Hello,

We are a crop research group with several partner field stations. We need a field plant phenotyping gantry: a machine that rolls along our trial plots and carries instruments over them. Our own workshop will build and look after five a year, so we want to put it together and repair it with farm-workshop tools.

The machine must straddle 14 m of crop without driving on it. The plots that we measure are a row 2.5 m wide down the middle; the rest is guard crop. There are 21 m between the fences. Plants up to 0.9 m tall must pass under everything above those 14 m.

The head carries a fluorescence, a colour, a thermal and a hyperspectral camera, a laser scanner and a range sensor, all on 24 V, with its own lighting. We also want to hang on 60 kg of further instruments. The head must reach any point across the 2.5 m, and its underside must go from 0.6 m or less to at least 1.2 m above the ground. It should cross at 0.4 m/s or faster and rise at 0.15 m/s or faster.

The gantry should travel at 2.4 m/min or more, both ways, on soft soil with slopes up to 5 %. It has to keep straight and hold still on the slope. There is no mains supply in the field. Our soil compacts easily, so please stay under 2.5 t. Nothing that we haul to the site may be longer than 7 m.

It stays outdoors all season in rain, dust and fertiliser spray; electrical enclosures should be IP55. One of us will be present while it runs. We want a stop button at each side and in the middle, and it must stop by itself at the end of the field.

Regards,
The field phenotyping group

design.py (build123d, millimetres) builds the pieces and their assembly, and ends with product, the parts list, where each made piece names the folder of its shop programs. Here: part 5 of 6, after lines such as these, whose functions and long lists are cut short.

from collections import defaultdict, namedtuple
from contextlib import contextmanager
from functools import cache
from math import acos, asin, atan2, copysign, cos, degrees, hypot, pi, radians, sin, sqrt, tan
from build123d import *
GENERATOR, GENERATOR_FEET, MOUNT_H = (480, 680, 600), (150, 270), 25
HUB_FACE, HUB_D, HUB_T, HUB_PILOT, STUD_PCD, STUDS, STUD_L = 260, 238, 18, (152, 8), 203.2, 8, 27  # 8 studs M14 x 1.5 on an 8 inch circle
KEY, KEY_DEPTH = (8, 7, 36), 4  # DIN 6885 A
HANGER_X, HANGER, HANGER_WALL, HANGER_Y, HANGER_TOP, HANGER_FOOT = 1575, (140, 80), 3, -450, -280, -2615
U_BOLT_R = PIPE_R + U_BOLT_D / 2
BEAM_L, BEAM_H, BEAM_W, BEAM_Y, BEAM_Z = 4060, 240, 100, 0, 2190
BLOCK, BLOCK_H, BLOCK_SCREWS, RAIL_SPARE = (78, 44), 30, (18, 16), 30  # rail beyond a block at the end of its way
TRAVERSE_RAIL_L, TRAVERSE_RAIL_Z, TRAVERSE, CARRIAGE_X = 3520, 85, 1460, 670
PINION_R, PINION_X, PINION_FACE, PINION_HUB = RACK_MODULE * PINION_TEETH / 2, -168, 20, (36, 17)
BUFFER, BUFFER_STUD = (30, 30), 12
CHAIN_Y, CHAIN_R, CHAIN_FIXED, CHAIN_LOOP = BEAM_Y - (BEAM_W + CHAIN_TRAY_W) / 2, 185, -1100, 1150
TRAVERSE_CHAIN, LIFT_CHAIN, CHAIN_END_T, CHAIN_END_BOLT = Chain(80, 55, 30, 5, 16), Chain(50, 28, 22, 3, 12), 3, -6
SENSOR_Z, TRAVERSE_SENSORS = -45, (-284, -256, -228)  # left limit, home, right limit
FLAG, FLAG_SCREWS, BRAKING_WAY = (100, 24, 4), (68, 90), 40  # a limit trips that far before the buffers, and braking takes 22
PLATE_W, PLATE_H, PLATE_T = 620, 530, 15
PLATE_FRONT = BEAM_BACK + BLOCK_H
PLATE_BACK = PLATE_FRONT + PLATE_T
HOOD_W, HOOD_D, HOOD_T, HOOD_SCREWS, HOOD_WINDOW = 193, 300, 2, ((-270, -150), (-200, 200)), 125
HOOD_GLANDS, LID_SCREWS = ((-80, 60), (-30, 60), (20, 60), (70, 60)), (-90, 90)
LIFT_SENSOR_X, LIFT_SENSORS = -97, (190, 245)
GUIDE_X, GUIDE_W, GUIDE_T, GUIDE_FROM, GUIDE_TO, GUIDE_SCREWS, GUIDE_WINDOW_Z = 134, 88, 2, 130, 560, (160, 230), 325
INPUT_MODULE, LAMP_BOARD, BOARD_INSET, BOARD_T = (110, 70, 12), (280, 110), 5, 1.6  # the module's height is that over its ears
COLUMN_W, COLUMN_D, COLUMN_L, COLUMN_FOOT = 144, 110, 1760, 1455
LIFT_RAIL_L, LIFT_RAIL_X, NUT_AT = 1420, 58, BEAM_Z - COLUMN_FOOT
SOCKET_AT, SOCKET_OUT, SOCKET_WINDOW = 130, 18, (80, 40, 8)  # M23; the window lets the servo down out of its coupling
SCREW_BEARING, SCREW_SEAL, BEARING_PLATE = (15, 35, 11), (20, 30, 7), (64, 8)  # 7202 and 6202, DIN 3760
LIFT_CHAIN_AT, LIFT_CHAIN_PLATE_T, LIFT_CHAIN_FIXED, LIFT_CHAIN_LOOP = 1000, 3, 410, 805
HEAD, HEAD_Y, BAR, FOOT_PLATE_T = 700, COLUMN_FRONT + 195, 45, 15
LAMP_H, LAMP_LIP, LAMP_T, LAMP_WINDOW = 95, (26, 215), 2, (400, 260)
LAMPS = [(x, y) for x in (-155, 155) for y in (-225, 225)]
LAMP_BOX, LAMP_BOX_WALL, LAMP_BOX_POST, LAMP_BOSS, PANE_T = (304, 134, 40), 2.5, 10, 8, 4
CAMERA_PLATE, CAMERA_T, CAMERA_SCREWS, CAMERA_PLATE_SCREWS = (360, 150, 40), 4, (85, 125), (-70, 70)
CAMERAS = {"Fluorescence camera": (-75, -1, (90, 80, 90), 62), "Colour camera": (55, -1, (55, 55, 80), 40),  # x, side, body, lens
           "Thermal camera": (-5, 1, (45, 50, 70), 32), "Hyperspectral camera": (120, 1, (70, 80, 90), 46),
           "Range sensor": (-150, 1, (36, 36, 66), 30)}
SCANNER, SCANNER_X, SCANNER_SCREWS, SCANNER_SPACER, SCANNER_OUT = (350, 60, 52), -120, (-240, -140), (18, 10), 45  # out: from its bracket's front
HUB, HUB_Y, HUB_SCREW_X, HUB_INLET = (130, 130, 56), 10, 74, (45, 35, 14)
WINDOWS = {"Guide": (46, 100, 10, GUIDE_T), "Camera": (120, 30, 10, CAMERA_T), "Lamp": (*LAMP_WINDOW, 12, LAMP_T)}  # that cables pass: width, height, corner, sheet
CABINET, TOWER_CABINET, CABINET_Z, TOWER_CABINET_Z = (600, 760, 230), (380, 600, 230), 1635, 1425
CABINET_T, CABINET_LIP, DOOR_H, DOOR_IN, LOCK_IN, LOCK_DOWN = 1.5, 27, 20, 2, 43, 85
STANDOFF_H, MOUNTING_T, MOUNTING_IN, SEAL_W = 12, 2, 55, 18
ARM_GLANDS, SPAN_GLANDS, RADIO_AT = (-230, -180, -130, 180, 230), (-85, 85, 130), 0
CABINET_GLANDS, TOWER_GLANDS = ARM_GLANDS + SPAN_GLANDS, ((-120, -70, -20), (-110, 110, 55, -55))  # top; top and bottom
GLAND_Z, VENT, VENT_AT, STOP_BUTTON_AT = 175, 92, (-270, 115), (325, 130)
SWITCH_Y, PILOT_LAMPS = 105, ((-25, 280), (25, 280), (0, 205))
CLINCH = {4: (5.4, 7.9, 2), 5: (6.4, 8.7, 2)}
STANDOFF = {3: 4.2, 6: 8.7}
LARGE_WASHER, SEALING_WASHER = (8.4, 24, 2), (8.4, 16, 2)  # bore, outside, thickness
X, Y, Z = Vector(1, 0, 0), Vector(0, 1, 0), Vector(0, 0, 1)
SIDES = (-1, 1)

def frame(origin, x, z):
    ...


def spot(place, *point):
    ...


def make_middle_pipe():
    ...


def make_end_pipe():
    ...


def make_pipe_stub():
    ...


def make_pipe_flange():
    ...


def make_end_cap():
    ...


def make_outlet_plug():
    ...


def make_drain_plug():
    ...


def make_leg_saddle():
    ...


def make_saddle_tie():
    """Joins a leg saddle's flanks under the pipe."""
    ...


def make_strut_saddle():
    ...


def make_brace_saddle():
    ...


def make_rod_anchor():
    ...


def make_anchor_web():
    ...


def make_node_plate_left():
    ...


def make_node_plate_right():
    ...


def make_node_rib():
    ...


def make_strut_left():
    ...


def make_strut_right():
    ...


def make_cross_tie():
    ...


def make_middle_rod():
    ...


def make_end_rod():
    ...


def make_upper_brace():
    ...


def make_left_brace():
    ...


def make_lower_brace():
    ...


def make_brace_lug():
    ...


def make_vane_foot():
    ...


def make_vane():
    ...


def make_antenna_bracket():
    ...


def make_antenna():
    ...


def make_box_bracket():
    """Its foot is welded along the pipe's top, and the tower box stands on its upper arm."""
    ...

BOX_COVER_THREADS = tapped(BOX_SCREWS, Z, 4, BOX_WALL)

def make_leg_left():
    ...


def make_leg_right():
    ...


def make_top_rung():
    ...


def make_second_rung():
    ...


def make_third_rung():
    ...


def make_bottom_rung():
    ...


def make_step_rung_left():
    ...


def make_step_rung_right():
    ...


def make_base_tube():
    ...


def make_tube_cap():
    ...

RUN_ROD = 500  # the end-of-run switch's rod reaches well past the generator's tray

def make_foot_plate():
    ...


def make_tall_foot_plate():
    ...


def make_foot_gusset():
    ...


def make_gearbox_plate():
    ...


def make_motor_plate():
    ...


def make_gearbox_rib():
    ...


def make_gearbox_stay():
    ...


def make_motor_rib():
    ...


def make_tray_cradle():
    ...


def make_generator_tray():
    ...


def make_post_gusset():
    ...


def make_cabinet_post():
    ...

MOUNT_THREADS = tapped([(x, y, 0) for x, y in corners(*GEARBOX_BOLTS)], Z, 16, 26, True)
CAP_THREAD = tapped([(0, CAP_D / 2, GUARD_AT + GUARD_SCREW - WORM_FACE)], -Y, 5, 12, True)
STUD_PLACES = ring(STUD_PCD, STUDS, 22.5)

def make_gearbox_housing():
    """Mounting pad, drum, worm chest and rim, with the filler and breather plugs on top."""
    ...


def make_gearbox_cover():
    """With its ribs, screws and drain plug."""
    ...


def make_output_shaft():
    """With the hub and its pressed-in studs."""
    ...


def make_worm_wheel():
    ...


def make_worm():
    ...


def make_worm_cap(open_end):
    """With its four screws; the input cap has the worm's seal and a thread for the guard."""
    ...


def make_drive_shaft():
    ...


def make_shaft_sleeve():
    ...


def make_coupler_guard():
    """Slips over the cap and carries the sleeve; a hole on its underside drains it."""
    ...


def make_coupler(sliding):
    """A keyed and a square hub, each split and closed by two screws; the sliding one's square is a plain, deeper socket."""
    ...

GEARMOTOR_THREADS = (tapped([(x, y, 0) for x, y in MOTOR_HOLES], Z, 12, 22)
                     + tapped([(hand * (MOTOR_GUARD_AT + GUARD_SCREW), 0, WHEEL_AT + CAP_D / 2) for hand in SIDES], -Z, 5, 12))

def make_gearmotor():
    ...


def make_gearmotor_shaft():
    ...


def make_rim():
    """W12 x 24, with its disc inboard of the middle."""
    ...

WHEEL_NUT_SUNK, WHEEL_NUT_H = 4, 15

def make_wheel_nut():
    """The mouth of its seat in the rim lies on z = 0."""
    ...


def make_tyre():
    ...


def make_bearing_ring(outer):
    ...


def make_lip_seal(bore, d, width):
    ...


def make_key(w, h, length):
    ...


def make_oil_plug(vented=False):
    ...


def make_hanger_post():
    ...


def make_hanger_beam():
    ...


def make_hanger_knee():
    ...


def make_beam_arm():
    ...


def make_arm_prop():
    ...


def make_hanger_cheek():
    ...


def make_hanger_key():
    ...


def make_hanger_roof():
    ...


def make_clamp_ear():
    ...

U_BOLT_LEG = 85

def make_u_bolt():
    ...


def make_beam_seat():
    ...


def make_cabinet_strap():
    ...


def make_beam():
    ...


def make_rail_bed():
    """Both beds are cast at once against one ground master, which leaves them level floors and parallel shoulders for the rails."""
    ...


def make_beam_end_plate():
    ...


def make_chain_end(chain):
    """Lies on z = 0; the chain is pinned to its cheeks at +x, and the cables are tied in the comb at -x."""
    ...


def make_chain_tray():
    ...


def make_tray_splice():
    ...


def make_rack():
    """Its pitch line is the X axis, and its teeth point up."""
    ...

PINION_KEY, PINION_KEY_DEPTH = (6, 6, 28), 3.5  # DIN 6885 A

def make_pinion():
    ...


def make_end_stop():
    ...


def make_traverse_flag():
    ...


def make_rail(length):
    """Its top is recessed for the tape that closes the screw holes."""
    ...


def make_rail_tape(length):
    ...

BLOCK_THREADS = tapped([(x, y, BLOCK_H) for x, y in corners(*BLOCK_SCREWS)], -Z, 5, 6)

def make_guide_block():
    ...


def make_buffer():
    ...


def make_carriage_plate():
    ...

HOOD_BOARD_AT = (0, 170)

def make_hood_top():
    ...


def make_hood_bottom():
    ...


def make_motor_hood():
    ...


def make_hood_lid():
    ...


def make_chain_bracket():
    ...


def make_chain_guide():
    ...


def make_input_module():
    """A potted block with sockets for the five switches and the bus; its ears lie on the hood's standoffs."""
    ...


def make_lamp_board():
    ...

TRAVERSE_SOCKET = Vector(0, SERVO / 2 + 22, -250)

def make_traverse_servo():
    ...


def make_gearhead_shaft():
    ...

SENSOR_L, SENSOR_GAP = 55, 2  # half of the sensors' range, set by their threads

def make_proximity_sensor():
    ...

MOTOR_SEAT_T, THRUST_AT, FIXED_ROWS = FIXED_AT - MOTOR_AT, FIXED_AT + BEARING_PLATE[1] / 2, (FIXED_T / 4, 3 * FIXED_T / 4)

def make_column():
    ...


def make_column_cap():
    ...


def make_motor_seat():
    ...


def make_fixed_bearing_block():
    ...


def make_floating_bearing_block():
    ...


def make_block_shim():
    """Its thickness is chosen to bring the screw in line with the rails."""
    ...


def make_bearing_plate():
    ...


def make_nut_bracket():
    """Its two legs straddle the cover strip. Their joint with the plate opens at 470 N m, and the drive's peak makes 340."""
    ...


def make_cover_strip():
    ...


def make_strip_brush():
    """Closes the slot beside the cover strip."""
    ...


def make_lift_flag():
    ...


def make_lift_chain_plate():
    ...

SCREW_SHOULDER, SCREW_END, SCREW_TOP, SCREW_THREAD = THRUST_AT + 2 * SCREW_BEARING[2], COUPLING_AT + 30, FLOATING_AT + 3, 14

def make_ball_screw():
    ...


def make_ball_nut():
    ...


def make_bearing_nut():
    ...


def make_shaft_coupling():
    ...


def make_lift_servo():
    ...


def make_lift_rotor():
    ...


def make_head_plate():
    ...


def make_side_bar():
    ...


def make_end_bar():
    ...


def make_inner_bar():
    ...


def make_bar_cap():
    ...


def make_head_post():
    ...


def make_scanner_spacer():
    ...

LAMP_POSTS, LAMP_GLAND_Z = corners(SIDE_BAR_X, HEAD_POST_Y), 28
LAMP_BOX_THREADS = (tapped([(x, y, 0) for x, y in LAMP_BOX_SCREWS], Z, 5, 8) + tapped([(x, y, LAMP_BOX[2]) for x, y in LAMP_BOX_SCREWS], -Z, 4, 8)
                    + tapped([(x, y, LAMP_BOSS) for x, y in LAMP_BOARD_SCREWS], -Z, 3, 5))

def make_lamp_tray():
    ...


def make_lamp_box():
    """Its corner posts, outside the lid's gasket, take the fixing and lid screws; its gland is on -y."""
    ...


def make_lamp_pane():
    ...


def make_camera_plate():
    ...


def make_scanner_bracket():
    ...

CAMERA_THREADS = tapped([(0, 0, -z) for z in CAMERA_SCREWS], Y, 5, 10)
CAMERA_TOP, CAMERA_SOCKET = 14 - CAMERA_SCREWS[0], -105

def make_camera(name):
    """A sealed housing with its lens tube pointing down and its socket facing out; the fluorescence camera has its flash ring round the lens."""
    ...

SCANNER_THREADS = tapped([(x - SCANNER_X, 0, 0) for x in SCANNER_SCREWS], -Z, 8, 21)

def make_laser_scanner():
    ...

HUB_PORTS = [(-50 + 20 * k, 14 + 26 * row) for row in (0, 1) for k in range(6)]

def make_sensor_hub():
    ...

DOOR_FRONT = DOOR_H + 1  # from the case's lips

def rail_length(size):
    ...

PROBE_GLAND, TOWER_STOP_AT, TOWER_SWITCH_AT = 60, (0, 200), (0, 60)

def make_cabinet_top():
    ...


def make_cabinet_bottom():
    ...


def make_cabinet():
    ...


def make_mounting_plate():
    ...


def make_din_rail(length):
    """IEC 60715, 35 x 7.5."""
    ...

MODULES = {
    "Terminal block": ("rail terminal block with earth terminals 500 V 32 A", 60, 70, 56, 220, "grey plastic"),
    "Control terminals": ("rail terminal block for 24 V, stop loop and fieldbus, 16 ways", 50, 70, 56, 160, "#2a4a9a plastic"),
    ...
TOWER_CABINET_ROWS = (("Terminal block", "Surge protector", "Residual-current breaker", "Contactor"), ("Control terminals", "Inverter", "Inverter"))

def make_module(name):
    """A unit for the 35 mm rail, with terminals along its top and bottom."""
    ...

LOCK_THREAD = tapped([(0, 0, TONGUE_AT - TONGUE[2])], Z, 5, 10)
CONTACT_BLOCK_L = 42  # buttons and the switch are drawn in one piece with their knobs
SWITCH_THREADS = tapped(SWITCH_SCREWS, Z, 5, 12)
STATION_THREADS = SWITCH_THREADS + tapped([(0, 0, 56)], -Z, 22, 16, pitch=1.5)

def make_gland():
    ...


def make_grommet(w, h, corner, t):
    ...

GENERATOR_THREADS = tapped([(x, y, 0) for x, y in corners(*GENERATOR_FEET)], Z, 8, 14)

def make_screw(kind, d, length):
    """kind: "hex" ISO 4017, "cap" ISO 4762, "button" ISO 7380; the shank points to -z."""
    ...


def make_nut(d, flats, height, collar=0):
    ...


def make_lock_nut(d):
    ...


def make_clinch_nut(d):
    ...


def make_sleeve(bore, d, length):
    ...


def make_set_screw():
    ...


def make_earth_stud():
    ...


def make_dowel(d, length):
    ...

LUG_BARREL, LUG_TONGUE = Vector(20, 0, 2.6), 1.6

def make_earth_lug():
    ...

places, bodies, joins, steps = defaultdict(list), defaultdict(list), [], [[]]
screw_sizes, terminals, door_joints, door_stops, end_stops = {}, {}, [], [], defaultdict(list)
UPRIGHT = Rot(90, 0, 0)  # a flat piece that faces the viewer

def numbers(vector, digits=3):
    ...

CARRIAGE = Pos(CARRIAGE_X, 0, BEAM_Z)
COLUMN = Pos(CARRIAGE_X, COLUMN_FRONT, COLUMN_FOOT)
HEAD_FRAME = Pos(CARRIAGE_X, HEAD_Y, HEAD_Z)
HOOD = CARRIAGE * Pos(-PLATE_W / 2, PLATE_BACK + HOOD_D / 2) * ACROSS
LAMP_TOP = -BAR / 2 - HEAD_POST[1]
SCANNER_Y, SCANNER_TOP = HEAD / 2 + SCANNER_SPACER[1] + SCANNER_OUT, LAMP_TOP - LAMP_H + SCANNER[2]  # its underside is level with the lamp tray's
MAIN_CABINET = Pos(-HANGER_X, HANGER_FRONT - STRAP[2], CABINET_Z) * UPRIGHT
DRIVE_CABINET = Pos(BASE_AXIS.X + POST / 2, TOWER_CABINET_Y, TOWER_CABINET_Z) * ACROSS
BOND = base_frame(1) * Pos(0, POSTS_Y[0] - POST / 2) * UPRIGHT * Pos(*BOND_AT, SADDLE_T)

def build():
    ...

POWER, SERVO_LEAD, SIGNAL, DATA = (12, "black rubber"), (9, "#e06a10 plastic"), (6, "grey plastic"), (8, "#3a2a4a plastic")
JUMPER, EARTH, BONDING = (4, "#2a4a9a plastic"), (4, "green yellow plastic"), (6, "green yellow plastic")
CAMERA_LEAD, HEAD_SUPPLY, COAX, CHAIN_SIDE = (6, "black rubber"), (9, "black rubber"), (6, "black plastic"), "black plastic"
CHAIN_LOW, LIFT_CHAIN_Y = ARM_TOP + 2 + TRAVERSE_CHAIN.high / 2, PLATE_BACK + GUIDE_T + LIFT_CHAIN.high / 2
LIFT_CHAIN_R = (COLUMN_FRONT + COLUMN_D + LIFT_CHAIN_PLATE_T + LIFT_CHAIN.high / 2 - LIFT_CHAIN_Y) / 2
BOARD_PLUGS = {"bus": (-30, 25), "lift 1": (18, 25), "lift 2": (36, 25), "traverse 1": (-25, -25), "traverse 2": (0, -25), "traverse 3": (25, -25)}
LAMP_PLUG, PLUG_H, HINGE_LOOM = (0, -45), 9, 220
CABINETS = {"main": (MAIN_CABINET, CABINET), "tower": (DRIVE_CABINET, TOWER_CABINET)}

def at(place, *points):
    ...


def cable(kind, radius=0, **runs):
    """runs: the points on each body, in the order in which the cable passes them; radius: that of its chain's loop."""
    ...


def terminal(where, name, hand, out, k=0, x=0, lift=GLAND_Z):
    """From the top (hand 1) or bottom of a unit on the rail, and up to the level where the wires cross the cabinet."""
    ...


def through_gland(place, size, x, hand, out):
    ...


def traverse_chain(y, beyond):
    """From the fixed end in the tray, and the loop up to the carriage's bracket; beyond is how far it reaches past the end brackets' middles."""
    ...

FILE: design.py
def lift_chain(x, beyond):
    r, slant = LIFT_CHAIN_R, LIFT_CHAIN_R * tan(pi / 8)
    loop = [(x, LIFT_CHAIN_Y + r + y, LIFT_CHAIN_LOOP + z) for y, z in ((-r, slant), (-slant, r), (slant, r), (r, slant), (r, -20))]
    return (at(CARRIAGE, (x, LIFT_CHAIN_Y, LIFT_CHAIN_FIXED - beyond), *loop),
            at(Pos(CARRIAGE_X + x, LIFT_CHAIN_Y + 2 * r, COLUMN_FOOT + LIFT_CHAIN_AT), (0, 0, LIFT_CHAIN.end), (0, 0, -beyond)))


def into_hood(k, inside):
    x, z = HOOD_GLANDS[k]
    return at(HOOD, (x, PLATE_H / 2 + 110, z), (x, PLATE_H / 2 - inside, z))


def board_plug(name, out):
    x, y = BOARD_PLUGS[name]
    return at(HOOD * Pos(*HOOD_BOARD_AT, 8 + BOARD_T), (x, y, out), (x, y, INPUT_MODULE[2]))


def hub_port(k, out):
    x, z = HUB_PORTS[k]
    return at(HEAD_FRAME * Pos(0, HUB_Y + HUB[1] / 2 + 8, BAR / 2 + FOOT_PLATE_T), (x, 0, z), (x, out, z))


def arm_cables():
    cables, rise = [], CHAIN_LOW + 2 * CHAIN_R - BEAM_Z
    starts = [terminal("main", name, 1, 35, k) for name, k in (("Servo drive", 0), ("Control terminals", 0), ("Servo drive", 1), ("Network switch", 0), ("Fuse module", 0))]
    inlet = HEAD_FRAME * Pos(HUB_INLET[0], HUB_Y + HUB_INLET[1], BAR / 2 + FOOT_PLATE_T + HUB[2] + HUB_INLET[2])
    on_column = {2: at(COLUMN, (0, COLUMN_D + 90, 230), (0, COLUMN_D + 90, SOCKET_AT), (0, COLUMN_D + SOCKET_OUT, SOCKET_AT)),
                 3: at(HEAD_FRAME, (70, 170, 200)) + hub_port(11, 87)[::-1], 4: at(inlet, (0, 0, 90), (0, 0, 0))}
    for k, (kind, start, gland) in enumerate(zip((SERVO_LEAD, DATA, SERVO_LEAD, DATA, HEAD_SUPPLY), starts, ARM_GLANDS)):
        y, x = CHAIN_Y + TRAVERSE_CHAIN.pitch * (2 - k), GUIDE_X + LIFT_CHAIN.pitch * (k - 3)
        lower, upper = traverse_chain(y, TRAVERSE_CHAIN.end)
        over_lip = [(gland - HANGER_X, y, BEAM_Z + 40), (gland - HANGER_X + 60, y, CHAIN_LOW)]
        frame_run = start + through_gland(MAIN_CABINET, CABINET, gland, 1, 215) + over_lip + lower[1:]
        if k == 0:
            ends = dict(carriage=upper + at(CARRIAGE, (-170, y, rise)) + into_hood(3, 50)
                        + at(CARRIAGE * Pos(PINION_X, PLATE_BACK) * UPRIGHT, TRAVERSE_SOCKET + Y * 60, TRAVERSE_SOCKET))
        elif k == 1:
            ends = dict(carriage=upper + at(CARRIAGE, (-210, y, rise)) + into_hood(1, 70) + board_plug("bus", 0)[1:])
        else:
            fixed, moving = lift_chain(x, LIFT_CHAIN.end / 2 + 5)
            carriage = upper + at(CARRIAGE, (-130, y, rise), (-130, y, rise + 110), (x, BEAM_Y - 20, GUIDE_WINDOW_Z), (x, LIFT_CHAIN_Y, GUIDE_WINDOW_Z - 15)) + fixed
            ends = dict(carriage=carriage, column=moving + at(COLUMN, (x, COLUMN_D + 15, 320)) + on_column[k])
        cables.append(cable(kind, CHAIN_R, frame=frame_run, **ends))
    for hand in SIDES:  # the two bought energy chains between their end brackets, as their sides only, with loops that move with the carriage
        lower, upper = traverse_chain(CHAIN_Y + hand * TRAVERSE_CHAIN.side, -TRAVERSE_CHAIN.end / 2)
        cables.append(cable((TRAVERSE_CHAIN.high, CHAIN_SIDE), CHAIN_R, frame=lower, carriage=upper))
        fixed, moving = lift_chain(GUIDE_X + hand * LIFT_CHAIN.side, -LIFT_CHAIN.end / 2)
        cables.append(cable((LIFT_CHAIN.high, CHAIN_SIDE), carriage=fixed, column=moving))
    tail = SENSOR_L - (BLOCK_H - FLAG[2] - SENSOR_GAP) + PLATE_FRONT
    for k, x in enumerate(TRAVERSE_SENSORS):
        y = PLATE_BACK + HOOD_D / 2 + BOARD_PLUGS[f"traverse {k + 1}"][0]
        cables.append(cable(SIGNAL, carriage=at(CARRIAGE, (x, tail, SENSOR_Z), (x, y, SENSOR_Z)) + board_plug(f"traverse {k + 1}", 50)))
    tail = PLATE_BACK + BLOCK_H - SENSOR_GAP - SENSOR_L
    for k, (z, gland) in enumerate(zip(LIFT_SENSORS, (2, 0))):
        out = tail - 70 + 25 * k
        cables.append(cable(SIGNAL, carriage=at(CARRIAGE, (LIFT_SENSOR_X, tail, z), (LIFT_SENSOR_X, out, z), (LIFT_SENSOR_X - 60, out, PLATE_H / 2 + 70))
                            + into_hood(gland, 42) + board_plug(f"lift {2 - k}", 50)))
    return cables


def head_cables():
    cables, socket_z, under = [], BAR / 2 + CAMERA_SOCKET, -BAR / 2 - 12
    for name, port in zip(CAMERAS, (1, 3, 2, 5, 0)):
        x, side, (_, d, _), _ = CAMERAS[name]
        socket, port_x = side * (CAMERA_T / 2 + d + 8), HUB_PORTS[port][0]
        way = [(x, 150, socket_z)] if side > 0 else [(port_x, 150, under), (port_x, -40, under), (x, socket - 45, under), (x, socket - 45, socket_z)]
        cables.append(cable(CAMERA_LEAD, column=hub_port(port, 67) + at(HEAD_FRAME, (port_x, 150, 0), *way, (x, socket, socket_z))))
    x, y, z, end = HUB_PORTS[4][0], SCANNER_Y, SCANNER_TOP - SCANNER[2] / 2, SCANNER_X - SCANNER[0] / 2 - 10
    cables.append(cable(CAMERA_LEAD, column=hub_port(4, 67) + at(HEAD_FRAME, (x, 150, under), (x, y, under), (end - 40, y, -120), (end - 40, y, z), (end, y, z))))
    for (x, y), port in zip(LAMPS, (6, 7, 10, 9)):
        side, end, floor = copysign(LAMP_WINDOW[0] / 2 - 10, x), copysign(1, y), LAMP_TOP - LAMP_T
        plug, level = y + end * LAMP_PLUG[1], floor - LAMP_GLAND_Z
        way = [(side, 183, -70), (side, 100 * end, -70), (side, 100 * end, level), (x, 100 * end, level), (x, plug, level), (x, plug, floor - LAMP_BOSS - BOARD_T - PLUG_H)]
        cables.append(cable(SIGNAL, column=hub_port(port, 100) + at(HEAD_FRAME, *way)))
    return cables


def past_hinge(kind, where, on_door, in_case, way):
    """A wire that runs up (way 1) or down beside the hinge on its way to the door, so that opening only twists it."""
    place, (w, _, depth) = CABINETS[where]
    y = spot(place.inverse(), in_case[-1]).Y
    door = at(place, (w / 2 - 55, y + way * (HINGE_LOOM + 20), depth - 5), (w / 2 - 45, y + way * HINGE_LOOM, depth - 5))
    case = at(place, (w / 2 - 40, y + way * 30, GLAND_Z + 15), (w / 2 - 40, y, GLAND_Z))
    return cable(kind, **{f"{where} door": on_door + door, "frame": case + in_case[::-1]})


def cabinet_cables():
    def wire(where, a, b, hands=(1, 1), out=25, k=(0, 0), x=12):
        lift = GLAND_Z if hands[0] != hands[1] or a.startswith("*") else 0
        a = a.lstrip("*")
        grow = [max(MODULES[a][2], MODULES[b][2]) / 2 - MODULES[name][2] / 2 if not lift else 0 for name in (a, b)]
        return terminal(where, a, hands[0], out + grow[0], k[0], x / 2, lift) + terminal(where, b, hands[1], out + grow[1], k[1], -x / 2, lift)[::-1]

    def contacts(place):
        return at(place, (0, 0, -CABINET_T - CONTACT_BLOCK_L), (0, 0, -CABINET_T - CONTACT_BLOCK_L - 32))

    ways = [wire("main", *pair) for pair in (("Breaker", "Contactor"), ("Contactor", "Safety relay"), ("Power supply", "Backup supply"), ("Control terminals", "Motion controller"),
                                             ("Motion controller", "Computer"), ("Computer", "Network switch"), ("Network switch", "Radio link"))]
    ways += [wire("main", a, b, (-1, 1), k=(0, k), x=x) for a, b, k, x in (
        ("Contactor", "Servo drive", 0, 24), ("Contactor", "Servo drive", 1, 24), ("Breaker", "Heater", 0, 12), ("Backup supply", "Fuse module", 0, 20), ("Safety relay", "Motion controller", 0, 16),
        ("Safety relay", "Control terminals", 0, -36), ("Safety relay", "Servo drive", 0, -16), ("Safety relay", "Servo drive", 1, -16), ("Motion controller", "Servo drive", 0, 44))]
    ways += [wire("main", "*Fuse module", name, (-1, -1), out, x=x) for name, out, x in (("Control terminals", 20, 20), ("Motion controller", 25, 0), ("Computer", 15, -20))]
    ways += [wire("main", "Fuse module", "Servo drive", (-1, 1), 35 + 10 * k, (0, k), -30) for k in (0, 1)]
    ways += [wire("main", "*Breaker", "Power supply", (-1, -1), 20), wire("main", "Servo drive", "Servo drive", (-1, -1), k=(0, 1)), wire("box", "Control terminals", "Skew sensor", out=15, x=30)]
    ways += [wire("tower", *pair) for pair in zip(TOWER_CABINET_ROWS[0][1:], TOWER_CABINET_ROWS[0][2:])] + [wire("tower", "Contactor", "Inverter", (-1, 1), k=(0, k), x=40 * k - 20) for k in (0, 1)]
    ways += [wire("tower", "Residual-current breaker", "Inverter", (-1, 1), k=(0, k), x=48) for k in (0, 1)]  # the brakes' neutral
    ways += [wire("tower", "Contactor", "Control terminals", (-1, 1), x=-6), wire("tower", "Control terminals", "Inverter", (-1, -1), x=30), wire("tower", "Inverter", "Inverter", (-1, -1), 15, (0, 1), 56)]
    ways.append(contacts(MAIN_CABINET * frame((-CABINET[0] / 2, *STOP_BUTTON_AT), Y, -X)) + terminal("main", "Safety relay", 1, 55, x=4, lift=0)[::-1])
    ways.append(at(MAIN_CABINET * Pos(-CABINET[0] / 2, *VENT_AT), (48, 0, 0), (75, 0, 0), (75, 0, GLAND_Z + 10 - VENT_AT[1])) + terminal("main", "Control terminals", -1, 40, x=15)[::-1])
    radio = terminal("main", "Radio link", 1, 25, x=12) + through_gland(MAIN_CABINET, CABINET, RADIO_AT, 1, -13)
    # the lead for a hand terminal, which hangs free under the cabinet
    probe = terminal("main", "Motion controller", -1, 40) + through_gland(MAIN_CABINET, CABINET, PROBE_GLAND, -1, 90) + at(MAIN_CABINET, (PROBE_GLAND + 40, -CABINET[1] / 2 - 230, GLAND_Z))
    bond = terminal("tower", "Terminal block", -1, 35, x=-20) + through_gland(DRIVE_CABINET, TOWER_CABINET, TOWER_GLANDS[1][2], -1, 200) + at(BOND, LUG_BARREL + Vector(60, 0, 15), LUG_BARREL + Z * 0.5)
    earths, doors = [], []
    for where, (place, size) in CABINETS.items():
        case, leaf = (at(terminals[where, part], LUG_BARREL, LUG_BARREL + X * 25, LUG_BARREL + Vector(25, 0, 40)) for part in ("case", "door"))
        earths.append(terminal(where, "Terminal block", -1, 25, x=20) + at(place, (0, 80 - size[1] / 2, GLAND_Z)) + case[::-1])
        doors.append(past_hinge(EARTH, where, leaf, case, 1))
    buttons = [("main", (0, SWITCH_Y), terminal("main", name, -1, 25, x=-10), -1) for name in ("Terminal block", "Breaker")]
    buttons += [("main", point, terminal("main", "Motion controller", 1, 25, x=20 + 12 * k), 1) for k, point in enumerate(PILOT_LAMPS)]
    buttons += [("tower", TOWER_SWITCH_AT, terminal("tower", name, 1, 25, x=-15), -1) for name in TOWER_CABINET_ROWS[0][:2]]
    for where, point, end, way in buttons + [("tower", TOWER_STOP_AT, terminal("tower", "Control terminals", 1, 40, x=15), 1)]:
        place, size = CABINETS[where]
        doors.append(past_hinge(JUMPER, where, contacts(place * Pos(*point, size[2] + DOOR_FRONT)), end, way))
    return [cable(JUMPER, frame=way) for way in ways] + [cable(EARTH, frame=way) for way in earths] + doors + [cable(BONDING, frame=bond), cable(CAMERA_LEAD, frame=probe), cable(COAX, frame=radio)]


# ======== Pieces
S235, S355, C45, DC01, DX51D = "mild steel S235", "structural steel S355", "steel C45", "steel DC01", "galvanised steel DX51D"
AL_PLATE, AL_SHEET, AL_PROFILE = "aluminium 6061-T6", "aluminium 5052-H32", "aluminium 6063-T6"
GALVANISED, WHITE, YELLOW, BLACK, ANODISED = "zinc steel", "#e4e4de paint", "#e8b416 paint", "#1c1c1c paint", "aluminium"

MADE = {
    (S235, GALVANISED): ("Middle pipe", "End pipe", "Pipe stub", "Pipe flange", "End cap", "Outlet plug", "Drain plug", "Leg saddle", "Saddle tie", "Strut saddle", "Brace saddle", "Rod anchor",
                         "Anchor web", "Node plate left", "Node plate right", "Node rib", "Strut left", "Strut right", "Cross tie", "Upper brace", "Left brace", "Lower brace",
                         "Brace lug", "Vane foot", "Box bracket", "Hanger key", "Base tube", "Tube cap", "Foot plate", "Tall foot plate", "Foot gusset", "Gearbox plate", "Gearbox rib",
                         "Gearbox stay", "Motor plate", "Motor rib", "Tray cradle", "Generator tray", "Post gusset", "Cabinet post", "Traverse flag", "Bearing plate"),
    (S355, GALVANISED): ("Middle rod", "End rod", "Leg left", "Leg right", "Top rung", "Second rung", "Third rung", "Bottom rung", "Step rung left", "Step rung right"),
    (S235, WHITE): ("Hanger post", "Hanger beam", "Hanger knee", "Hanger cheek", "Hanger roof", "Beam arm", "Arm prop", "Beam seat", "Cabinet strap"),
    (S355, WHITE): ("Clamp ear",),
    (C45, GALVANISED): ("Drive shaft", "Pinion"),
    (DC01, GALVANISED): ("Lift flag",),
    (DC01, "#d9dad4 paint"): ("Cabinet", "Cabinet top", "Cabinet bottom", "Cabinet door"),
    (DC01, "#c4c0b0 paint"): ("Tower cabinet", "Tower cabinet top", "Tower cabinet bottom", "Tower door"),
    (DX51D, GALVANISED): ("Mounting plate", "Tower mounting plate"),
    ("stainless steel 304", "stainless steel"): ("Cover strip", "Block shim", "Rack"),
    (AL_PROFILE, WHITE): ("Beam",),
    (AL_PROFILE, ANODISED): ("Column", "Side bar", "End bar", "Inner bar"),
    (AL_PLATE, "#cfc9a8 paint"): ("Carriage plate",),
    (AL_PLATE, YELLOW): ("End stop",),
    (AL_PLATE, ANODISED): ("Motor seat", "Fixed bearing block", "Floating bearing block", "Nut bracket", "Head plate", "Head post", "Scanner spacer"),
    (AL_SHEET, WHITE): ("Beam end plate", "Chain tray", "Tray splice", "Vane", "Lamp tray"),
    (AL_SHEET, YELLOW): ("Motor hood", "Hood top", "Hood bottom", "Hood lid"),
    (AL_SHEET, ANODISED): ("Box base", "Antenna bracket", "Chain bracket", "Chain guide", "Column cap", "Lift chain plate", "Camera plate", "Scanner bracket"),
    ("foam", "black rubber"): ("Box gasket",),
    ("ASA", "light grey plastic"): ("Coupler guard",),
    ("PVC", "light grey plastic"): ("Shaft sleeve",),
    ("FR4", "white"): ("Lamp board",),
}


def threads(holes):
    return [{"male": False, "d": h.d, "pitch": h.pitch, "from": numbers(h.at), "to": numbers(h.at + h.along * h.depth)} for h in holes]


def thread(d, pitch, start, end, male=True):
    return {"male": male, "d": d, "pitch": pitch, "from": list(start), "to": list(end)}


def unit(name, finish, grams=None, material=None, **words):
    return {"bought": name, "finish": finish, **({"grams": grams} if grams else {}), **({"material": material} if material else {}), **words}


def two_rings(piece, name, grams):
    return {f"{piece} {part} ring": unit(name, "steel", round(grams * share)) for part, share in (("inner", 0.5), ("outer", 0.5))}


GEARMOTOR = "centre-drive gear motor, three-phase 400 V 0.55 kW 1450 rpm, gearbox 40:1, with encoder and spring-applied brake 5 N m 230 V with rectifier, IP66"
WHEEL_GEARBOX = "irrigation wheel gearbox, worm reducer 50:1 with throated wheel, 5500 N m, hub 8 x M14 on 203.2, oil filled"
WHEEL = "wheel with lugged tyre 14.9-24 on rim W12x24"
TRAVERSE_SERVO = "servo gear motor three-phase 400 V 750 W, 22 N m out of its planetary gearbox 10:1, with absolute encoder and spring-applied brake 3.2 N m, IP65"
LIFT_SERVO = "servo motor three-phase 400 V 750 W 1500 rpm 4.8 N m with absolute encoder and spring-applied brake 6 N m, IP65"
BALL_SCREW, GENERATOR_SET = "ball screw 20x10, corrosion-protected, with flanged nut, wipers and grease nipple", "petrol generator 8 kVA 400/230 V"
HINGE, LOCK = "cabinet hinge 50 mm, 180 degrees", "quarter-turn lock with O-ring and detent, IP65"
BARREL_THREAD = [thread(22, 1.5, (0, 0, 0), (0, 0, -14))]
GLAND_THREAD = [thread(20, 1.5, (0, 0, 0), (0, 0, -13))]

BOUGHT = {
    "Gearmotor": unit(GEARMOTOR, "#b9bcbd paint", 27000, "aluminium", threads=threads(GEARMOTOR_THREADS)),
    "Gearmotor shaft": unit(GEARMOTOR, "steel", 4000),
    "Coupler": unit("drive-line coupler 400 N m with elastomer puck, clamp hubs 25 keyed and 22 square", GALVANISED, 1500),
    "Sliding coupler": unit("drive-line coupler 400 N m with elastomer puck, clamp hub 25 keyed, sliding socket 22 square", GALVANISED, 1400),
    "Coupler key": unit("parallel key DIN 6885 A 8x7x36", "steel", 15),
    "Gearbox housing": unit(WHEEL_GEARBOX, BLACK, 28000, "cast iron", threads=threads(MOUNT_THREADS)),
    "Gearbox cover": unit(WHEEL_GEARBOX, BLACK, 11000, "cast iron"),
    "Input cap": unit(WHEEL_GEARBOX, BLACK, 1700, "cast iron", threads=threads(CAP_THREAD)),
    "Blind cap": unit(WHEEL_GEARBOX, BLACK, 1900, "cast iron"),
    "Worm": unit(WHEEL_GEARBOX, "steel", 4200),
    "Worm wheel": unit(WHEEL_GEARBOX, "cast iron", 11000, "ductile iron"),
    "Output shaft": unit(WHEEL_GEARBOX, BLACK, 14000, threads=[thread(14, 1.5, (x, y, HUB_FACE), (x, y, HUB_FACE + STUD_L)) for x, y in STUD_PLACES]),
    "Rim": unit(WHEEL, GALVANISED, 27000, "steel"),
    "Tyre": unit(WHEEL, "black rubber", 46000, "rubber NR"),
    "Wheel nut": unit("wheel nut M14x1.5 with 60 degree cone", "zinc flake steel", 32, threads=[thread(14, 1.5, (0, 0, -WHEEL_NUT_SUNK), (0, 0, WHEEL_NUT_H), False)]),
    "U-bolt": unit("U-bolt M16 for 168 pipe", GALVANISED, 720, threads=[thread(16, 2, (hand * U_BOLT_R, -30, 0), (hand * U_BOLT_R, -U_BOLT_LEG, 0)) for hand in SIDES]),
    "Traverse rail": unit("profile rail size 20, 3520 long, corrosion-protected", "steel", 7700),
    "Lift rail": unit("profile rail size 20, 1420 long, corrosion-protected", "steel", 3100),
    "Rail bed": unit("mineral-filled epoxy levelling resin for guideways, cast in place", "grey plastic", 430, "epoxy"),
    "Traverse rail tape": unit("self-adhesive cover tape for size 20 rail, 3520 long", "stainless steel", 105, "stainless steel 304"),
    "Lift rail tape": unit("self-adhesive cover tape for size 20 rail, 1420 long", "stainless steel", 43, "stainless steel 304"),
    "Guide block": unit("profile rail block size 20 with wipers", "steel", 300, threads=threads(BLOCK_THREADS)),
    "Buffer": unit("polyurethane impact buffer 30x30 with M8 stud, 50 J in 12 mm", "black rubber", 35, "TPU", threads=[thread(8, 1.25, (0, 0, 0), (0, 0, -BUFFER_STUD))]),
    "Traverse chain end": unit("end bracket with strain-relief comb for energy chain 140 x 30", "black plastic", 80, "PA6"),
    "Lift chain end": unit("end bracket with strain-relief comb for energy chain 78 x 22", "black plastic", 32, "PA6"),
    "Traverse servo": unit(TRAVERSE_SERVO, BLACK, 5300),
    "Gearhead shaft": unit(TRAVERSE_SERVO, "steel", 700),
    "Pinion key": unit("parallel key DIN 6885 A 6x6x28", "steel", 7),
    "Set screw with nylon patch": {"bought": "ISO4026 M6x8"},
    "Lift servo": unit(LIFT_SERVO, BLACK, 3800),
    "Lift rotor": unit(LIFT_SERVO, "steel", 1550),
    "Ball screw": unit(BALL_SCREW, "steel", 2870, threads=[thread(15, 1, (0, 0, THRUST_AT), (0, 0, THRUST_AT - SCREW_THREAD))]),
    "Ball nut": unit(BALL_SCREW, "steel", 430),
    "Bearing nut": unit("bearing lock nut M15x1", "blackened steel", 28, threads=[thread(15, 1, (0, 0, 0), (0, 0, 13), False)]),
    "Shaft coupling": unit("clamp-hub bellows coupling 10 N m, 19 to 12", "aluminium", 130, "aluminium"),
    "Screw seal": unit("shaft seal DIN 3760 20x30x7 NBR", "black rubber", 6, "rubber NBR"),
    "Strip brush": unit("self-adhesive strip brush 31 x 1758", "black plastic", 60, "PA6", flexible=True),
    "Oil plug": unit("taper plug M16x1.5", GALVANISED, 30, threads=[thread(16, 1.5, (0, 0, 0), (0, 0, -11))]),
    **two_rings("Screw thrust bearing", "sealed angular contact ball bearing 7202-2RS", 46),
    **two_rings("Screw end bearing", "sealed deep-groove ball bearing 15x35x11", 45),
    "Proximity sensor": unit("inductive limit switch M12, range 4 mm, 24 V PNP, IP67", "nickel", 25, threads=[thread(12, 1, (0, 0, 2), (0, 0, SENSOR_L - 4))]),
    "Sensor nut": unit("ISO4035 M12x1", "stainless steel"),
    "Input module": unit("potted input module 24 V with RS-485, six M8 sockets, IP67", "dark grey plastic", 150),
    "Bar cap": unit("end cap with barbed pin for 45 x 45 profile", "black plastic", 10, "PA6"),
    **{name: unit(f"{name.lower()} 24 V in IP67 housing" + ", with its own pulsed and saturating LED ring" * (name == "Fluorescence camera"), finish, grams, threads=threads(CAMERA_THREADS))
       for name, finish, grams in zip(CAMERAS, (BLACK, BLACK, "dark grey paint", ANODISED, "dark grey paint"), (2100, 550, 350, 1600, 150))},
    "Laser scanner": unit("laser line scanner 24 V, IP65", "#c8cacb paint", 2200, threads=threads(SCANNER_THREADS)),
    "Sensor hub": unit("Ethernet switch with fused 24 V and trigger outputs, 12 M12 ports, 7/8 inch power inlet 12 A, IP67", "dark grey paint", 1100),
    "Lamp box": unit("die-cast enclosure 304x134x40 with gland, IP67", ANODISED, 560, "aluminium", threads=threads(LAMP_BOX_THREADS)),
    "Lamp pane": unit("clear lid with gasket for the enclosure 304x134", "clear", 195, "PC"),
    "Satellite antenna": unit("RTK satellite antenna, through-hole M20, IP67", "white plastic", 170, "ASA", threads=GLAND_THREAD),
    "Radio antenna": unit("low-profile radio antenna, through-hole M20, IP67", "black plastic", 150, "ASA", threads=GLAND_THREAD),
    "Box cover": unit("irrigation tower-box hood 290x230x248 with M4 inserts", "black plastic", 1100, "HDPE", threads=threads(BOX_COVER_THREADS)),
    **{name: unit(row[0], row[5], row[4]) for name, row in MODULES.items()},
    "Long DIN rail": unit("mounting rail 35x7.5, 470 long", GALVANISED, 150),
    "Short DIN rail": unit("mounting rail 35x7.5, 250 long", GALVANISED, 80),
    "Box DIN rail": unit("mounting rail 35x7.5, 170 long", GALVANISED, 55),
    "Cabinet door seal": unit("self-adhesive hollow EPDM foam door seal 18 x 27, 2.6 m", "black rubber", 180, "foam"),
    "Tower door seal": unit("self-adhesive hollow EPDM foam door seal 18 x 27, 1.8 m", "black rubber", 125, "foam"),
    "Case hinge leaf": unit(HINGE, BLACK, 40, "zinc"),
    "Door hinge leaf": unit(HINGE, BLACK, 35, "zinc"),
    "Door lock": unit(LOCK, "chrome", 30, "zinc", threads=BARREL_THREAD),
    "Lock insert": unit(LOCK, "chrome", 20, "zinc", threads=threads(LOCK_THREAD)),
    "Lock tongue": unit("cam tongue for quarter-turn locks, 8 mm square", GALVANISED, 20),
    "Lock ring": unit("panel nut M22x1.5", GALVANISED, 8, threads=[thread(22, 1.5, (0, 0, 0), (0, 0, 4), False)]),
    "Filter fan": unit("filter fan 24 V 4 W, IP55", "#d9dad4 plastic", 330, "ABS V0"),
    "Outlet filter": unit("outlet filter, IP55", "#d9dad4 plastic", 90, "ABS V0"),
    "Stop button": unit("emergency stop button 22 mm, IP65", "#c0281e plastic", 45, threads=BARREL_THREAD),
    "Main switch": unit("lockable main switch 4-pole 400 V 20 A, 22 mm, IP65", "#c0281e plastic", 70, threads=BARREL_THREAD),
    "Pilot lamp": unit("lit push button 24 V, 22 mm, IP65", "light grey plastic", 25, threads=BARREL_THREAD),
    "Contact block": unit("contact block for 22 mm devices", "dark grey plastic", 35, threads=[thread(22, 1.5, (0, 0, 0), (0, 0, 15), False)]),
    "Stop station": unit("stop button enclosure with contacts, IP65", "#e6b400 plastic", 180, threads=threads(STATION_THREADS)),
    "End-of-run switch": unit(f"limit switch with spring rod {RUN_ROD} long, two forced-opening contacts, IP67", "dark grey paint", 450, "zinc", threads=threads(SWITCH_THREADS)),
    "Cable gland": unit("cable gland M20x1.5, IP68", "dark grey plastic", 12, "PA6", threads=GLAND_THREAD),
    "Gland nut": unit("gland lock nut M20x1.5", "dark grey plastic", 3, "PA6", threads=[thread(20, 1.5, (0, 0, 0), (0, 0, 6), False)]),
    "Cable band": unit("stainless band clamp 16 mm", "stainless steel", 55, "stainless steel 304"),
    "Generator frame": unit(GENERATOR_SET, BLACK, 16000, threads=threads(GENERATOR_THREADS)),
    "Fuel tank": unit(GENERATOR_SET, "#f0a010 paint", 14000),
    "Engine": unit(GENERATOR_SET, "#2a2c2e paint", 31000),
    "Alternator": unit(GENERATOR_SET, "aluminium", 24000),
    "Generator hub": unit(GENERATOR_SET, "#c0281e plastic", 300),
    "Generator tyre": unit(GENERATOR_SET, "black rubber", 600),
    "Rubber mount": unit("rubber mount 40x25 with M8 studs", "black rubber", 65, "rubber NR",
                         threads=[thread(8, 1.25, (0, 0, 0), (0, 0, -18)), thread(8, 1.25, (0, 0, MOUNT_H), (0, 0, MOUNT_H + 12))]),
    **{f"Dowel {size}": {"bought": f"ISO2338 {size}"} for size in ("6x24", "8x20")},
    "Earth stud": {"bought": "STUD M6x16"},
    "Earth lug": unit("ring terminal M6, toothed", "tin", 2, "copper"),
    "Standoff M3": {"bought": "STANDOFF M3x8"},
    "Standoff M6": {"bought": "STANDOFF M6x12"},
    "Washer M10": unit("ISO7089 M10", "stainless steel"),
    "Large washer M8": unit("large washer 8.4x24x2", "stainless steel", 6),
    "Sealing washer M8": unit("washer 8.4x16x2 with bonded EPDM face", "stainless steel", 2),
    "Gasket spacer": unit("spacer 4.3x8x2", "stainless steel", material="stainless steel 304"),
    **{f"{name} grommet": unit(f"EPDM edge grommet for a {w} x {h} cut-out", "black rubber", material="rubber EPDM") for name, (w, h, *_) in WINDOWS.items()},
    **{f"Clinch nut M{d}": {"bought": f"CLINCH M{d}"} for d in CLINCH},
    **{f"Lock nut M{d}": unit(f"ISO7040 M{d}", "zinc flake steel") for d in (6, 8, 12, 16)},
}

if __name__ == "__main__":
    build()
    assembly = Compound(children=[
        *[p * make_middle_pipe() for p in places["Middle pipe"]],  # Middle pipe
        *[p * make_pipe_flange() for p in places["Pipe flange"]],  # Pipe flange
        *[p * make_strut_saddle() for p in places["Strut saddle"]],  # Strut saddle
        *[p * make_hanger_key() for p in places["Hanger key"]],  # Hanger key
        *[p * make_brace_saddle() for p in places["Brace saddle"]],  # Brace saddle
        *[p * make_end_pipe() for p in places["End pipe"]],  # End pipe
        *[p * make_pipe_stub() for p in places["Pipe stub"]],  # Pipe stub
        *[p * make_leg_saddle() for p in places["Leg saddle"]],  # Leg saddle
        *[p * make_saddle_tie() for p in places["Saddle tie"]],  # Saddle tie
        *[p * make_outlet_plug() for p in places["Outlet plug"]],  # Outlet plug
        *[p * make_drain_plug() for p in places["Drain plug"]],  # Drain plug
        *[p * make_anchor_web() for p in places["Anchor web"]],  # Anchor web
        *[p * make_rod_anchor() for p in places["Rod anchor"]],  # Rod anchor
        *[p * make_vane_foot() for p in places["Vane foot"]],  # Vane foot
        *[p * make_box_bracket() for p in places["Box bracket"]],  # Box bracket
        *[p * make_screw("hex", 12, 40) for p in places["Bolt M12x40"]],  # Bolt M12x40
        *[p * make_lock_nut(12) for p in places["Lock nut M12"]],  # Lock nut M12
        *[p * make_end_cap() for p in places["End cap"]],  # End cap
        *[p * make_screw("hex", 12, 35) for p in places["Bolt M12x35"]],  # Bolt M12x35
        *[p * make_vane() for p in places["Vane"]],  # Vane
        *[p * make_antenna_bracket() for p in places["Antenna bracket"]],  # Antenna bracket
        *[p * make_screw("hex", 8, 25) for p in places["Bolt M8x25"]],  # Bolt M8x25
        *[p * make_lock_nut(8) for p in places["Lock nut M8"]],  # Lock nut M8
        *[p * make_strut_left() for p in places["Strut left"]],  # Strut left
        *[p * make_strut_right() for p in places["Strut right"]],  # Strut right
        *[p * make_screw("hex", 12, 30) for p in places["Bolt M12x30"]],  # Bolt M12x30
        *[p * make_node_plate_left() for p in places["Node plate left"]],  # Node plate left
        *[p * make_node_rib() for p in places["Node rib"]],  # Node rib
        *[p * make_node_plate_right() for p in places["Node plate right"]],  # Node plate right
        *[p * make_middle_rod() for p in places["Middle rod"]],  # Middle rod
        *[p * make_screw("hex", 16, 40) for p in places["Bolt M16x40"]],  # Bolt M16x40
        *[p * make_lock_nut(16) for p in places["Lock nut M16"]],  # Lock nut M16
        *[p * make_end_rod() for p in places["End rod"]],  # End rod
        *[p * make_cross_tie() for p in places["Cross tie"]],  # Cross tie
        *[p * make_leg_left() for p in places["Leg left"]],  # Leg left
        *[p * make_leg_right() for p in places["Leg right"]],  # Leg right
        *[p * make_brace_lug() for p in places["Brace lug"]],  # Brace lug
        *[p * make_base_tube() for p in places["Base tube"]],  # Base tube
        *[p * make_motor_rib() for p in places["Motor rib"]],  # Motor rib
        *[p * make_motor_plate() for p in places["Motor plate"]],  # Motor plate
        *[p * make_foot_plate() for p in places["Foot plate"]],  # Foot plate
        *[p * make_foot_gusset() for p in places["Foot gusset"]],  # Foot gusset
        *[p * make_gearbox_rib() for p in places["Gearbox rib"]],  # Gearbox rib
        *[p * make_gearbox_stay() for p in places["Gearbox stay"]],  # Gearbox stay
        *[p * make_gearbox_plate() for p in places["Gearbox plate"]],  # Gearbox plate
        *[p * make_tube_cap() for p in places["Tube cap"]],  # Tube cap
        *[p * make_gearmotor() for p in places["Gearmotor"]],  # Gearmotor
        *[p * make_gearmotor_shaft() for p in places["Gearmotor shaft"]],  # Gearmotor shaft
        *[p * make_screw("hex", 12, 30) for p in places["Bolt M12x30 with nylon patch"]],  # Bolt M12x30 with nylon patch
        *[p * make_coupler(False) for p in places["Coupler"]],  # Coupler
        *[p * make_coupler(True) for p in places["Sliding coupler"]],  # Sliding coupler
        *[p * make_key(*KEY) for p in places["Coupler key"]],  # Coupler key
        *[p * make_drive_shaft() for p in places["Drive shaft"]],  # Drive shaft
        *[p * make_coupler_guard() for p in places["Coupler guard"]],  # Coupler guard
        *[p * make_screw("button", 5, 12) for p in places["Button screw M5x12 with nylon patch"]],  # Button screw M5x12 with nylon patch
        *[p * make_shaft_sleeve() for p in places["Shaft sleeve"]],  # Shaft sleeve
        *[p * make_gearbox_housing() for p in places["Gearbox housing"]],  # Gearbox housing
        *[p * make_output_shaft() for p in places["Output shaft"]],  # Output shaft
        *[p * make_gearbox_cover() for p in places["Gearbox cover"]],  # Gearbox cover
        *[p * make_worm_wheel() for p in places["Worm wheel"]],  # Worm wheel
        *[p * make_worm() for p in places["Worm"]],  # Worm
        *[p * make_worm_cap(True) for p in places["Input cap"]],  # Input cap
        *[p * make_worm_cap(False) for p in places["Blind cap"]],  # Blind cap
        *[p * make_screw("hex", 16, 35) for p in places["Bolt M16x35 with nylon patch"]],  # Bolt M16x35 with nylon patch
        *[p * make_top_rung() for p in places["Top rung"]],  # Top rung
        *[p * make_screw("hex", 12, 25) for p in places["Bolt M12x25"]],  # Bolt M12x25
        *[p * make_step_rung_left() for p in places["Step rung left"]],  # Step rung left
        *[p * make_third_rung() for p in places["Third rung"]],  # Third rung
        *[p * make_bottom_rung() for p in places["Bottom rung"]],  # Bottom rung
        *[p * make_left_brace() for p in places["Left brace"]],  # Left brace
        *[p * make_screw("hex", 16, 35) for p in places["Bolt M16x35"]],  # Bolt M16x35
        *[p * make_second_rung() for p in places["Second rung"]],  # Second rung
        *[p * make_rim() for p in places["Rim"]],  # Rim
        *[p * make_tyre() for p in places["Tyre"]],  # Tyre
        *[p * make_wheel_nut() for p in places["Wheel nut"]],  # Wheel nut
        *[p * make_tall_foot_plate() for p in places["Tall foot plate"]],  # Tall foot plate
        *[p * make_tray_cradle() for p in places["Tray cradle"]],  # Tray cradle
        *[p * make_generator_tray() for p in places["Generator tray"]],  # Generator tray
        *[p * make_post_gusset() for p in places["Post gusset"]],  # Post gusset
        *[p * make_cabinet_post() for p in places["Cabinet post"]],  # Cabinet post
        *[p * make_step_rung_right() for p in places["Step rung right"]],  # Step rung right
        *[p * make_upper_brace() for p in places["Upper brace"]],  # Upper brace
        *[p * make_lower_brace() for p in places["Lower brace"]],  # Lower brace
        *[p * make_hanger_post() for p in places["Hanger post"]],  # Hanger post
        *[p * make_hanger_beam() for p in places["Hanger beam"]],  # Hanger beam
        *[p * make_hanger_knee() for p in places["Hanger knee"]],  # Hanger knee
        *[p * make_beam_arm() for p in places["Beam arm"]],  # Beam arm
        *[p * make_arm_prop() for p in places["Arm prop"]],  # Arm prop
        *[p * make_beam_seat() for p in places["Beam seat"]],  # Beam seat
        *[p * make_hanger_cheek() for p in places["Hanger cheek"]],  # Hanger cheek
        *[p * make_hanger_roof() for p in places["Hanger roof"]],  # Hanger roof
        *[p * make_clamp_ear() for p in places["Clamp ear"]],  # Clamp ear
        *[p * make_cabinet_strap() for p in places["Cabinet strap"]],  # Cabinet strap
        *[p * make_u_bolt() for p in places["U-bolt"]],  # U-bolt
        *[p * make_beam() for p in places["Beam"]],  # Beam
        *[p * make_rail_bed() for p in places["Rail bed"]],  # Rail bed
        *[p * make_rail(TRAVERSE_RAIL_L) for p in places["Traverse rail"]],  # Traverse rail
        *[p * make_rail_tape(TRAVERSE_RAIL_L) for p in places["Traverse rail tape"]],  # Traverse rail tape
        *[p * make_screw("cap", 5, 20) for p in places["Cap screw M5x20 with nylon patch"]],  # Cap screw M5x20 with nylon patch
        *[p * make_guide_block() for p in places["Guide block"]],  # Guide block
        *[p * make_rack() for p in places["Rack"]],  # Rack
        *[p * make_screw("cap", 6, 30) for p in places["Cap screw M6x30 with nylon patch"]],  # Cap screw M6x30 with nylon patch
        *[p * make_end_stop() for p in places["End stop"]],  # End stop
        *[p * make_buffer() for p in places["Buffer"]],  # Buffer
        *[p * make_traverse_flag() for p in places["Traverse flag"]],  # Traverse flag
        *[p * make_screw("button", 4, 12) for p in places["Button screw M4x12 with nylon patch"]],  # Button screw M4x12 with nylon patch
        *[p * make_beam_end_plate() for p in places["Beam end plate"]],  # Beam end plate
        *[p * make_sleeve(10.5, 20, 2) for p in places["Washer M10"]],  # Washer M10
        *[p * make_screw("cap", 10, 30) for p in places["Cap screw M10x30 with nylon patch"]],  # Cap screw M10x30 with nylon patch
        *[p * make_chain_tray() for p in places["Chain tray"]],  # Chain tray
        *[p * make_tray_splice() for p in places["Tray splice"]],  # Tray splice
        *[p * make_chain_end(TRAVERSE_CHAIN) for p in places["Traverse chain end"]],  # Traverse chain end
        *[p * make_screw("button", 6, 12) for p in places["Button screw M6x12 with nylon patch"]],  # Button screw M6x12 with nylon patch
        *[p * make_column() for p in places["Column"]],  # Column
        *[p * make_block_shim() for p in places["Block shim"]],  # Block shim
        *[p * make_rail(LIFT_RAIL_L) for p in places["Lift rail"]],  # Lift rail
        *[p * make_rail_tape(LIFT_RAIL_L) for p in places["Lift rail tape"]],  # Lift rail tape
        *[p * make_ball_screw() for p in places["Ball screw"]],  # Ball screw
        *[p * make_ball_nut() for p in places["Ball nut"]],  # Ball nut
        *[p * make_nut_bracket() for p in places["Nut bracket"]],  # Nut bracket
        *[p * make_fixed_bearing_block() for p in places["Fixed bearing block"]],  # Fixed bearing block
        *[p * make_lip_seal(*SCREW_SEAL) for p in places["Screw seal"]],  # Screw seal
        *[p * make_bearing_ring(0) for p in places["Screw thrust bearing inner ring"]],  # Screw thrust bearing inner ring
        *[p * make_bearing_ring(1) for p in places["Screw thrust bearing outer ring"]],  # Screw thrust bearing outer ring
        *[p * make_bearing_plate() for p in places["Bearing plate"]],  # Bearing plate
        *[p * make_screw("button", 5, 16) for p in places["Button screw M5x16 with nylon patch"]],  # Button screw M5x16 with nylon patch
        *[p * make_bearing_nut() for p in places["Bearing nut"]],  # Bearing nut
        *[p * make_shaft_coupling() for p in places["Shaft coupling"]],  # Shaft coupling
        *[p * make_bearing_ring(0) for p in places["Screw end bearing inner ring"]],  # Screw end bearing inner ring
        *[p * make_bearing_ring(1) for p in places["Screw end bearing outer ring"]],  # Screw end bearing outer ring
        *[p * make_floating_bearing_block() for p in places["Floating bearing block"]],  # Floating bearing block
        *[p * make_screw("cap", 8, 20) for p in places["Cap screw M8x20 with nylon patch"]],  # Cap screw M8x20 with nylon patch
        *[p * make_motor_seat() for p in places["Motor seat"]],  # Motor seat
        *[p * make_lift_servo() for p in places["Lift servo"]],  # Lift servo
        *[p * make_lift_rotor() for p in places["Lift rotor"]],  # Lift rotor
        *[p * make_screw("cap", 6, 60) for p in places["Cap screw M6x60 with nylon patch"]],  # Cap screw M6x60 with nylon patch
        *[p * make_screw("cap", 8, 25) for p in places["Cap screw M8x25 with nylon patch"]],  # Cap screw M8x25 with nylon patch
        *[p * make_dowel(8, 20) for p in places["Dowel 8x20"]],  # Dowel 8x20
        *[p * make_oil_plug() for p in places["Oil plug"]],  # Oil plug
        *[p * make_cover_strip() for p in places["Cover strip"]],  # Cover strip
        *[p * make_strip_brush() for p in places["Strip brush"]],  # Strip brush
        *[p * make_screw("button", 4, 8) for p in places["Button screw M4x8 with nylon patch"]],  # Button screw M4x8 with nylon patch
        *[p * make_lift_flag() for p in places["Lift flag"]],  # Lift flag
        *[p * make_lift_chain_plate() for p in places["Lift chain plate"]],  # Lift chain plate
        *[p * make_chain_end(LIFT_CHAIN) for p in places["Lift chain end"]],  # Lift chain end
        *[p * make_column_cap() for p in places["Column cap"]],  # Column cap
        *[p * make_head_plate() for p in places["Head plate"]],  # Head plate
        *[p * make_screw("cap", 8, 30) for p in places["Cap screw M8x30 with nylon patch"]],  # Cap screw M8x30 with nylon patch
        *[p * make_carriage_plate() for p in places["Carriage plate"]],  # Carriage plate
        *[p * make_dowel(6, 24) for p in places["Dowel 6x24"]],  # Dowel 6x24
        *[p * make_screw("cap", 5, 22) for p in places["Cap screw M5x22 with nylon patch"]],  # Cap screw M5x22 with nylon patch
        *[p * make_traverse_servo() for p in places["Traverse servo"]],  # Traverse servo
        *[p * make_gearhead_shaft() for p in places["Gearhead shaft"]],  # Gearhead shaft
        *[p * make_key(*PINION_KEY) for p in places["Pinion key"]],  # Pinion key
        *[p * make_pinion() for p in places["Pinion"]],  # Pinion
        *[p * make_set_screw() for p in places["Set screw with nylon patch"]],  # Set screw with nylon patch
        *[p * make_screw("cap", 6, 20) for p in places["Cap screw M6x20 with nylon patch"]],  # Cap screw M6x20 with nylon patch
        *[p * make_proximity_sensor() for p in places["Proximity sensor"]],  # Proximity sensor
        *[p * make_nut(12, 18, 6) for p in places["Sensor nut"]],  # Sensor nut
        *[p * make_chain_guide() for p in places["Chain guide"]],  # Chain guide
        *[p * make_grommet(*WINDOWS["Guide"]) for p in places["Guide grommet"]],  # Guide grommet
        *[p * make_chain_bracket() for p in places["Chain bracket"]],  # Chain bracket
        *[p * make_motor_hood() for p in places["Motor hood"]],  # Motor hood
        *[p * make_sleeve(3, STANDOFF[3], 8) for p in places["Standoff M3"]],  # Standoff M3
        *[p * make_clinch_nut(5) for p in places["Clinch nut M5"]],  # Clinch nut M5
        *[p * make_hood_bottom() for p in places["Hood bottom"]],  # Hood bottom
        *[p * make_clinch_nut(4) for p in places["Clinch nut M4"]],  # Clinch nut M4
        *[p * make_hood_top() for p in places["Hood top"]],  # Hood top
        *[p * make_input_module() for p in places["Input module"]],  # Input module
        *[p * make_screw("cap", 3, 6) for p in places["Cap screw M3x6 with nylon patch"]],  # Cap screw M3x6 with nylon patch
        *[p * make_gland() for p in places["Cable gland"]],  # Cable gland
        *[p * make_nut(20, 26, 6) for p in places["Gland nut"]],  # Gland nut
        *[p * make_hood_lid() for p in places["Hood lid"]],  # Hood lid
        *[p * make_camera_plate() for p in places["Camera plate"]],  # Camera plate
        *[p * make_grommet(*WINDOWS["Camera"]) for p in places["Camera grommet"]],  # Camera grommet
        *[p * make_screw("cap", 6, 16) for p in places["Cap screw M6x16 with nylon patch"]],  # Cap screw M6x16 with nylon patch
        *[p * make_side_bar() for p in places["Side bar"]],  # Side bar
        *[p * make_end_bar() for p in places["End bar"]],  # End bar
        *[p * make_inner_bar() for p in places["Inner bar"]],  # Inner bar
        *[p * make_sleeve(*LARGE_WASHER) for p in places["Large washer M8"]],  # Large washer M8
        *[p * make_screw("button", 8, 60) for p in places["Button screw M8x60 with nylon patch"]],  # Button screw M8x60 with nylon patch
        *[p * make_bar_cap() for p in places["Bar cap"]],  # Bar cap
        *[p * make_head_post() for p in places["Head post"]],  # Head post
        *[p * make_scanner_spacer() for p in places["Scanner spacer"]],  # Scanner spacer
        *[p * make_laser_scanner() for p in places["Laser scanner"]],  # Laser scanner
        *[p * make_scanner_bracket() for p in places["Scanner bracket"]],  # Scanner bracket
        *[p * make_screw("cap", 8, 75) for p in places["Cap screw M8x75"]],  # Cap screw M8x75
        *[p * make_camera("Fluorescence camera") for p in places["Fluorescence camera"]],  # Fluorescence camera
        *[p * make_screw("cap", 5, 12) for p in places["Cap screw M5x12 with nylon patch"]],  # Cap screw M5x12 with nylon patch
        *[p * make_camera("Colour camera") for p in places["Colour camera"]],  # Colour camera
        *[p * make_camera("Thermal camera") for p in places["Thermal camera"]],  # Thermal camera
        *[p * make_camera("Hyperspectral camera") for p in places["Hyperspectral camera"]],  # Hyperspectral camera
        *[p * make_camera("Range sensor") for p in places["Range sensor"]],  # Range sensor
        *[p * make_sensor_hub() for p in places["Sensor hub"]],  # Sensor hub
        *[p * make_lamp_tray() for p in places["Lamp tray"]],  # Lamp tray
        *[p * make_grommet(*WINDOWS["Lamp"]) for p in places["Lamp grommet"]],  # Lamp grommet
        *[p * make_lamp_box() for p in places["Lamp box"]],  # Lamp box
        *[p * make_lamp_board() for p in places["Lamp board"]],  # Lamp board
        *[p * make_lamp_pane() for p in places["Lamp pane"]],  # Lamp pane
        *[p * make_screw("button", 4, 10) for p in places["Button screw M4x10 with nylon patch"]],  # Button screw M4x10 with nylon patch
        *[p * make_cabinet() for p in places["Cabinet"]],  # Cabinet
        *[p * make_sleeve(6, STANDOFF[6], STANDOFF_H) for p in places["Standoff M6"]],  # Standoff M6
        *[p * make_cabinet_bottom() for p in places["Cabinet bottom"]],  # Cabinet bottom
        *[p * make_cabinet_top() for p in places["Cabinet top"]],  # Cabinet top
        *[p * make_earth_stud() for p in places["Earth stud"]],  # Earth stud
        *[p * make_earth_lug() for p in places["Earth lug"]],  # Earth lug
        *[p * make_lock_nut(6) for p in places["Lock nut M6"]],  # Lock nut M6
        *[p * make_sleeve(*SEALING_WASHER) for p in places["Sealing washer M8"]],  # Sealing washer M8
        *[p * make_screw("button", 8, 25) for p in places["Button screw M8x25"]],  # Button screw M8x25
        *[p * make_mounting_plate() for p in places["Mounting plate"]],  # Mounting plate
        *[p * make_din_rail(rail_length(CABINET)) for p in places["Long DIN rail"]],  # Long DIN rail
        *[p * make_screw("button", 5, 8) for p in places["Button screw M5x8 with nylon patch"]],  # Button screw M5x8 with nylon patch
        *[p * make_module("Terminal block") for p in places["Terminal block"]],  # Terminal block
        *[p * make_module("Control terminals") for p in places["Control terminals"]],  # Control terminals
        *[p * make_module("Breaker") for p in places["Breaker"]],  # Breaker
        *[p * make_module("Contactor") for p in places["Contactor"]],  # Contactor
        *[p * make_module("Safety relay") for p in places["Safety relay"]],  # Safety relay
        *[p * make_module("Power supply") for p in places["Power supply"]],  # Power supply
        *[p * make_module("Backup supply") for p in places["Backup supply"]],  # Backup supply
        *[p * make_module("Motion controller") for p in places["Motion controller"]],  # Motion controller
        *[p * make_module("Computer") for p in places["Computer"]],  # Computer
        *[p * make_module("Network switch") for p in places["Network switch"]],  # Network switch
        *[p * make_module("Radio link") for p in places["Radio link"]],  # Radio link
        *[p * make_module("Fuse module") for p in places["Fuse module"]],  # Fuse module
        *[p * make_antenna() for p in places["Radio antenna"]],  # Radio antenna
        *[p * make_module("Servo drive") for p in places["Servo drive"]],  # Servo drive
        *[p * make_module("Heater") for p in places["Heater"]],  # Heater
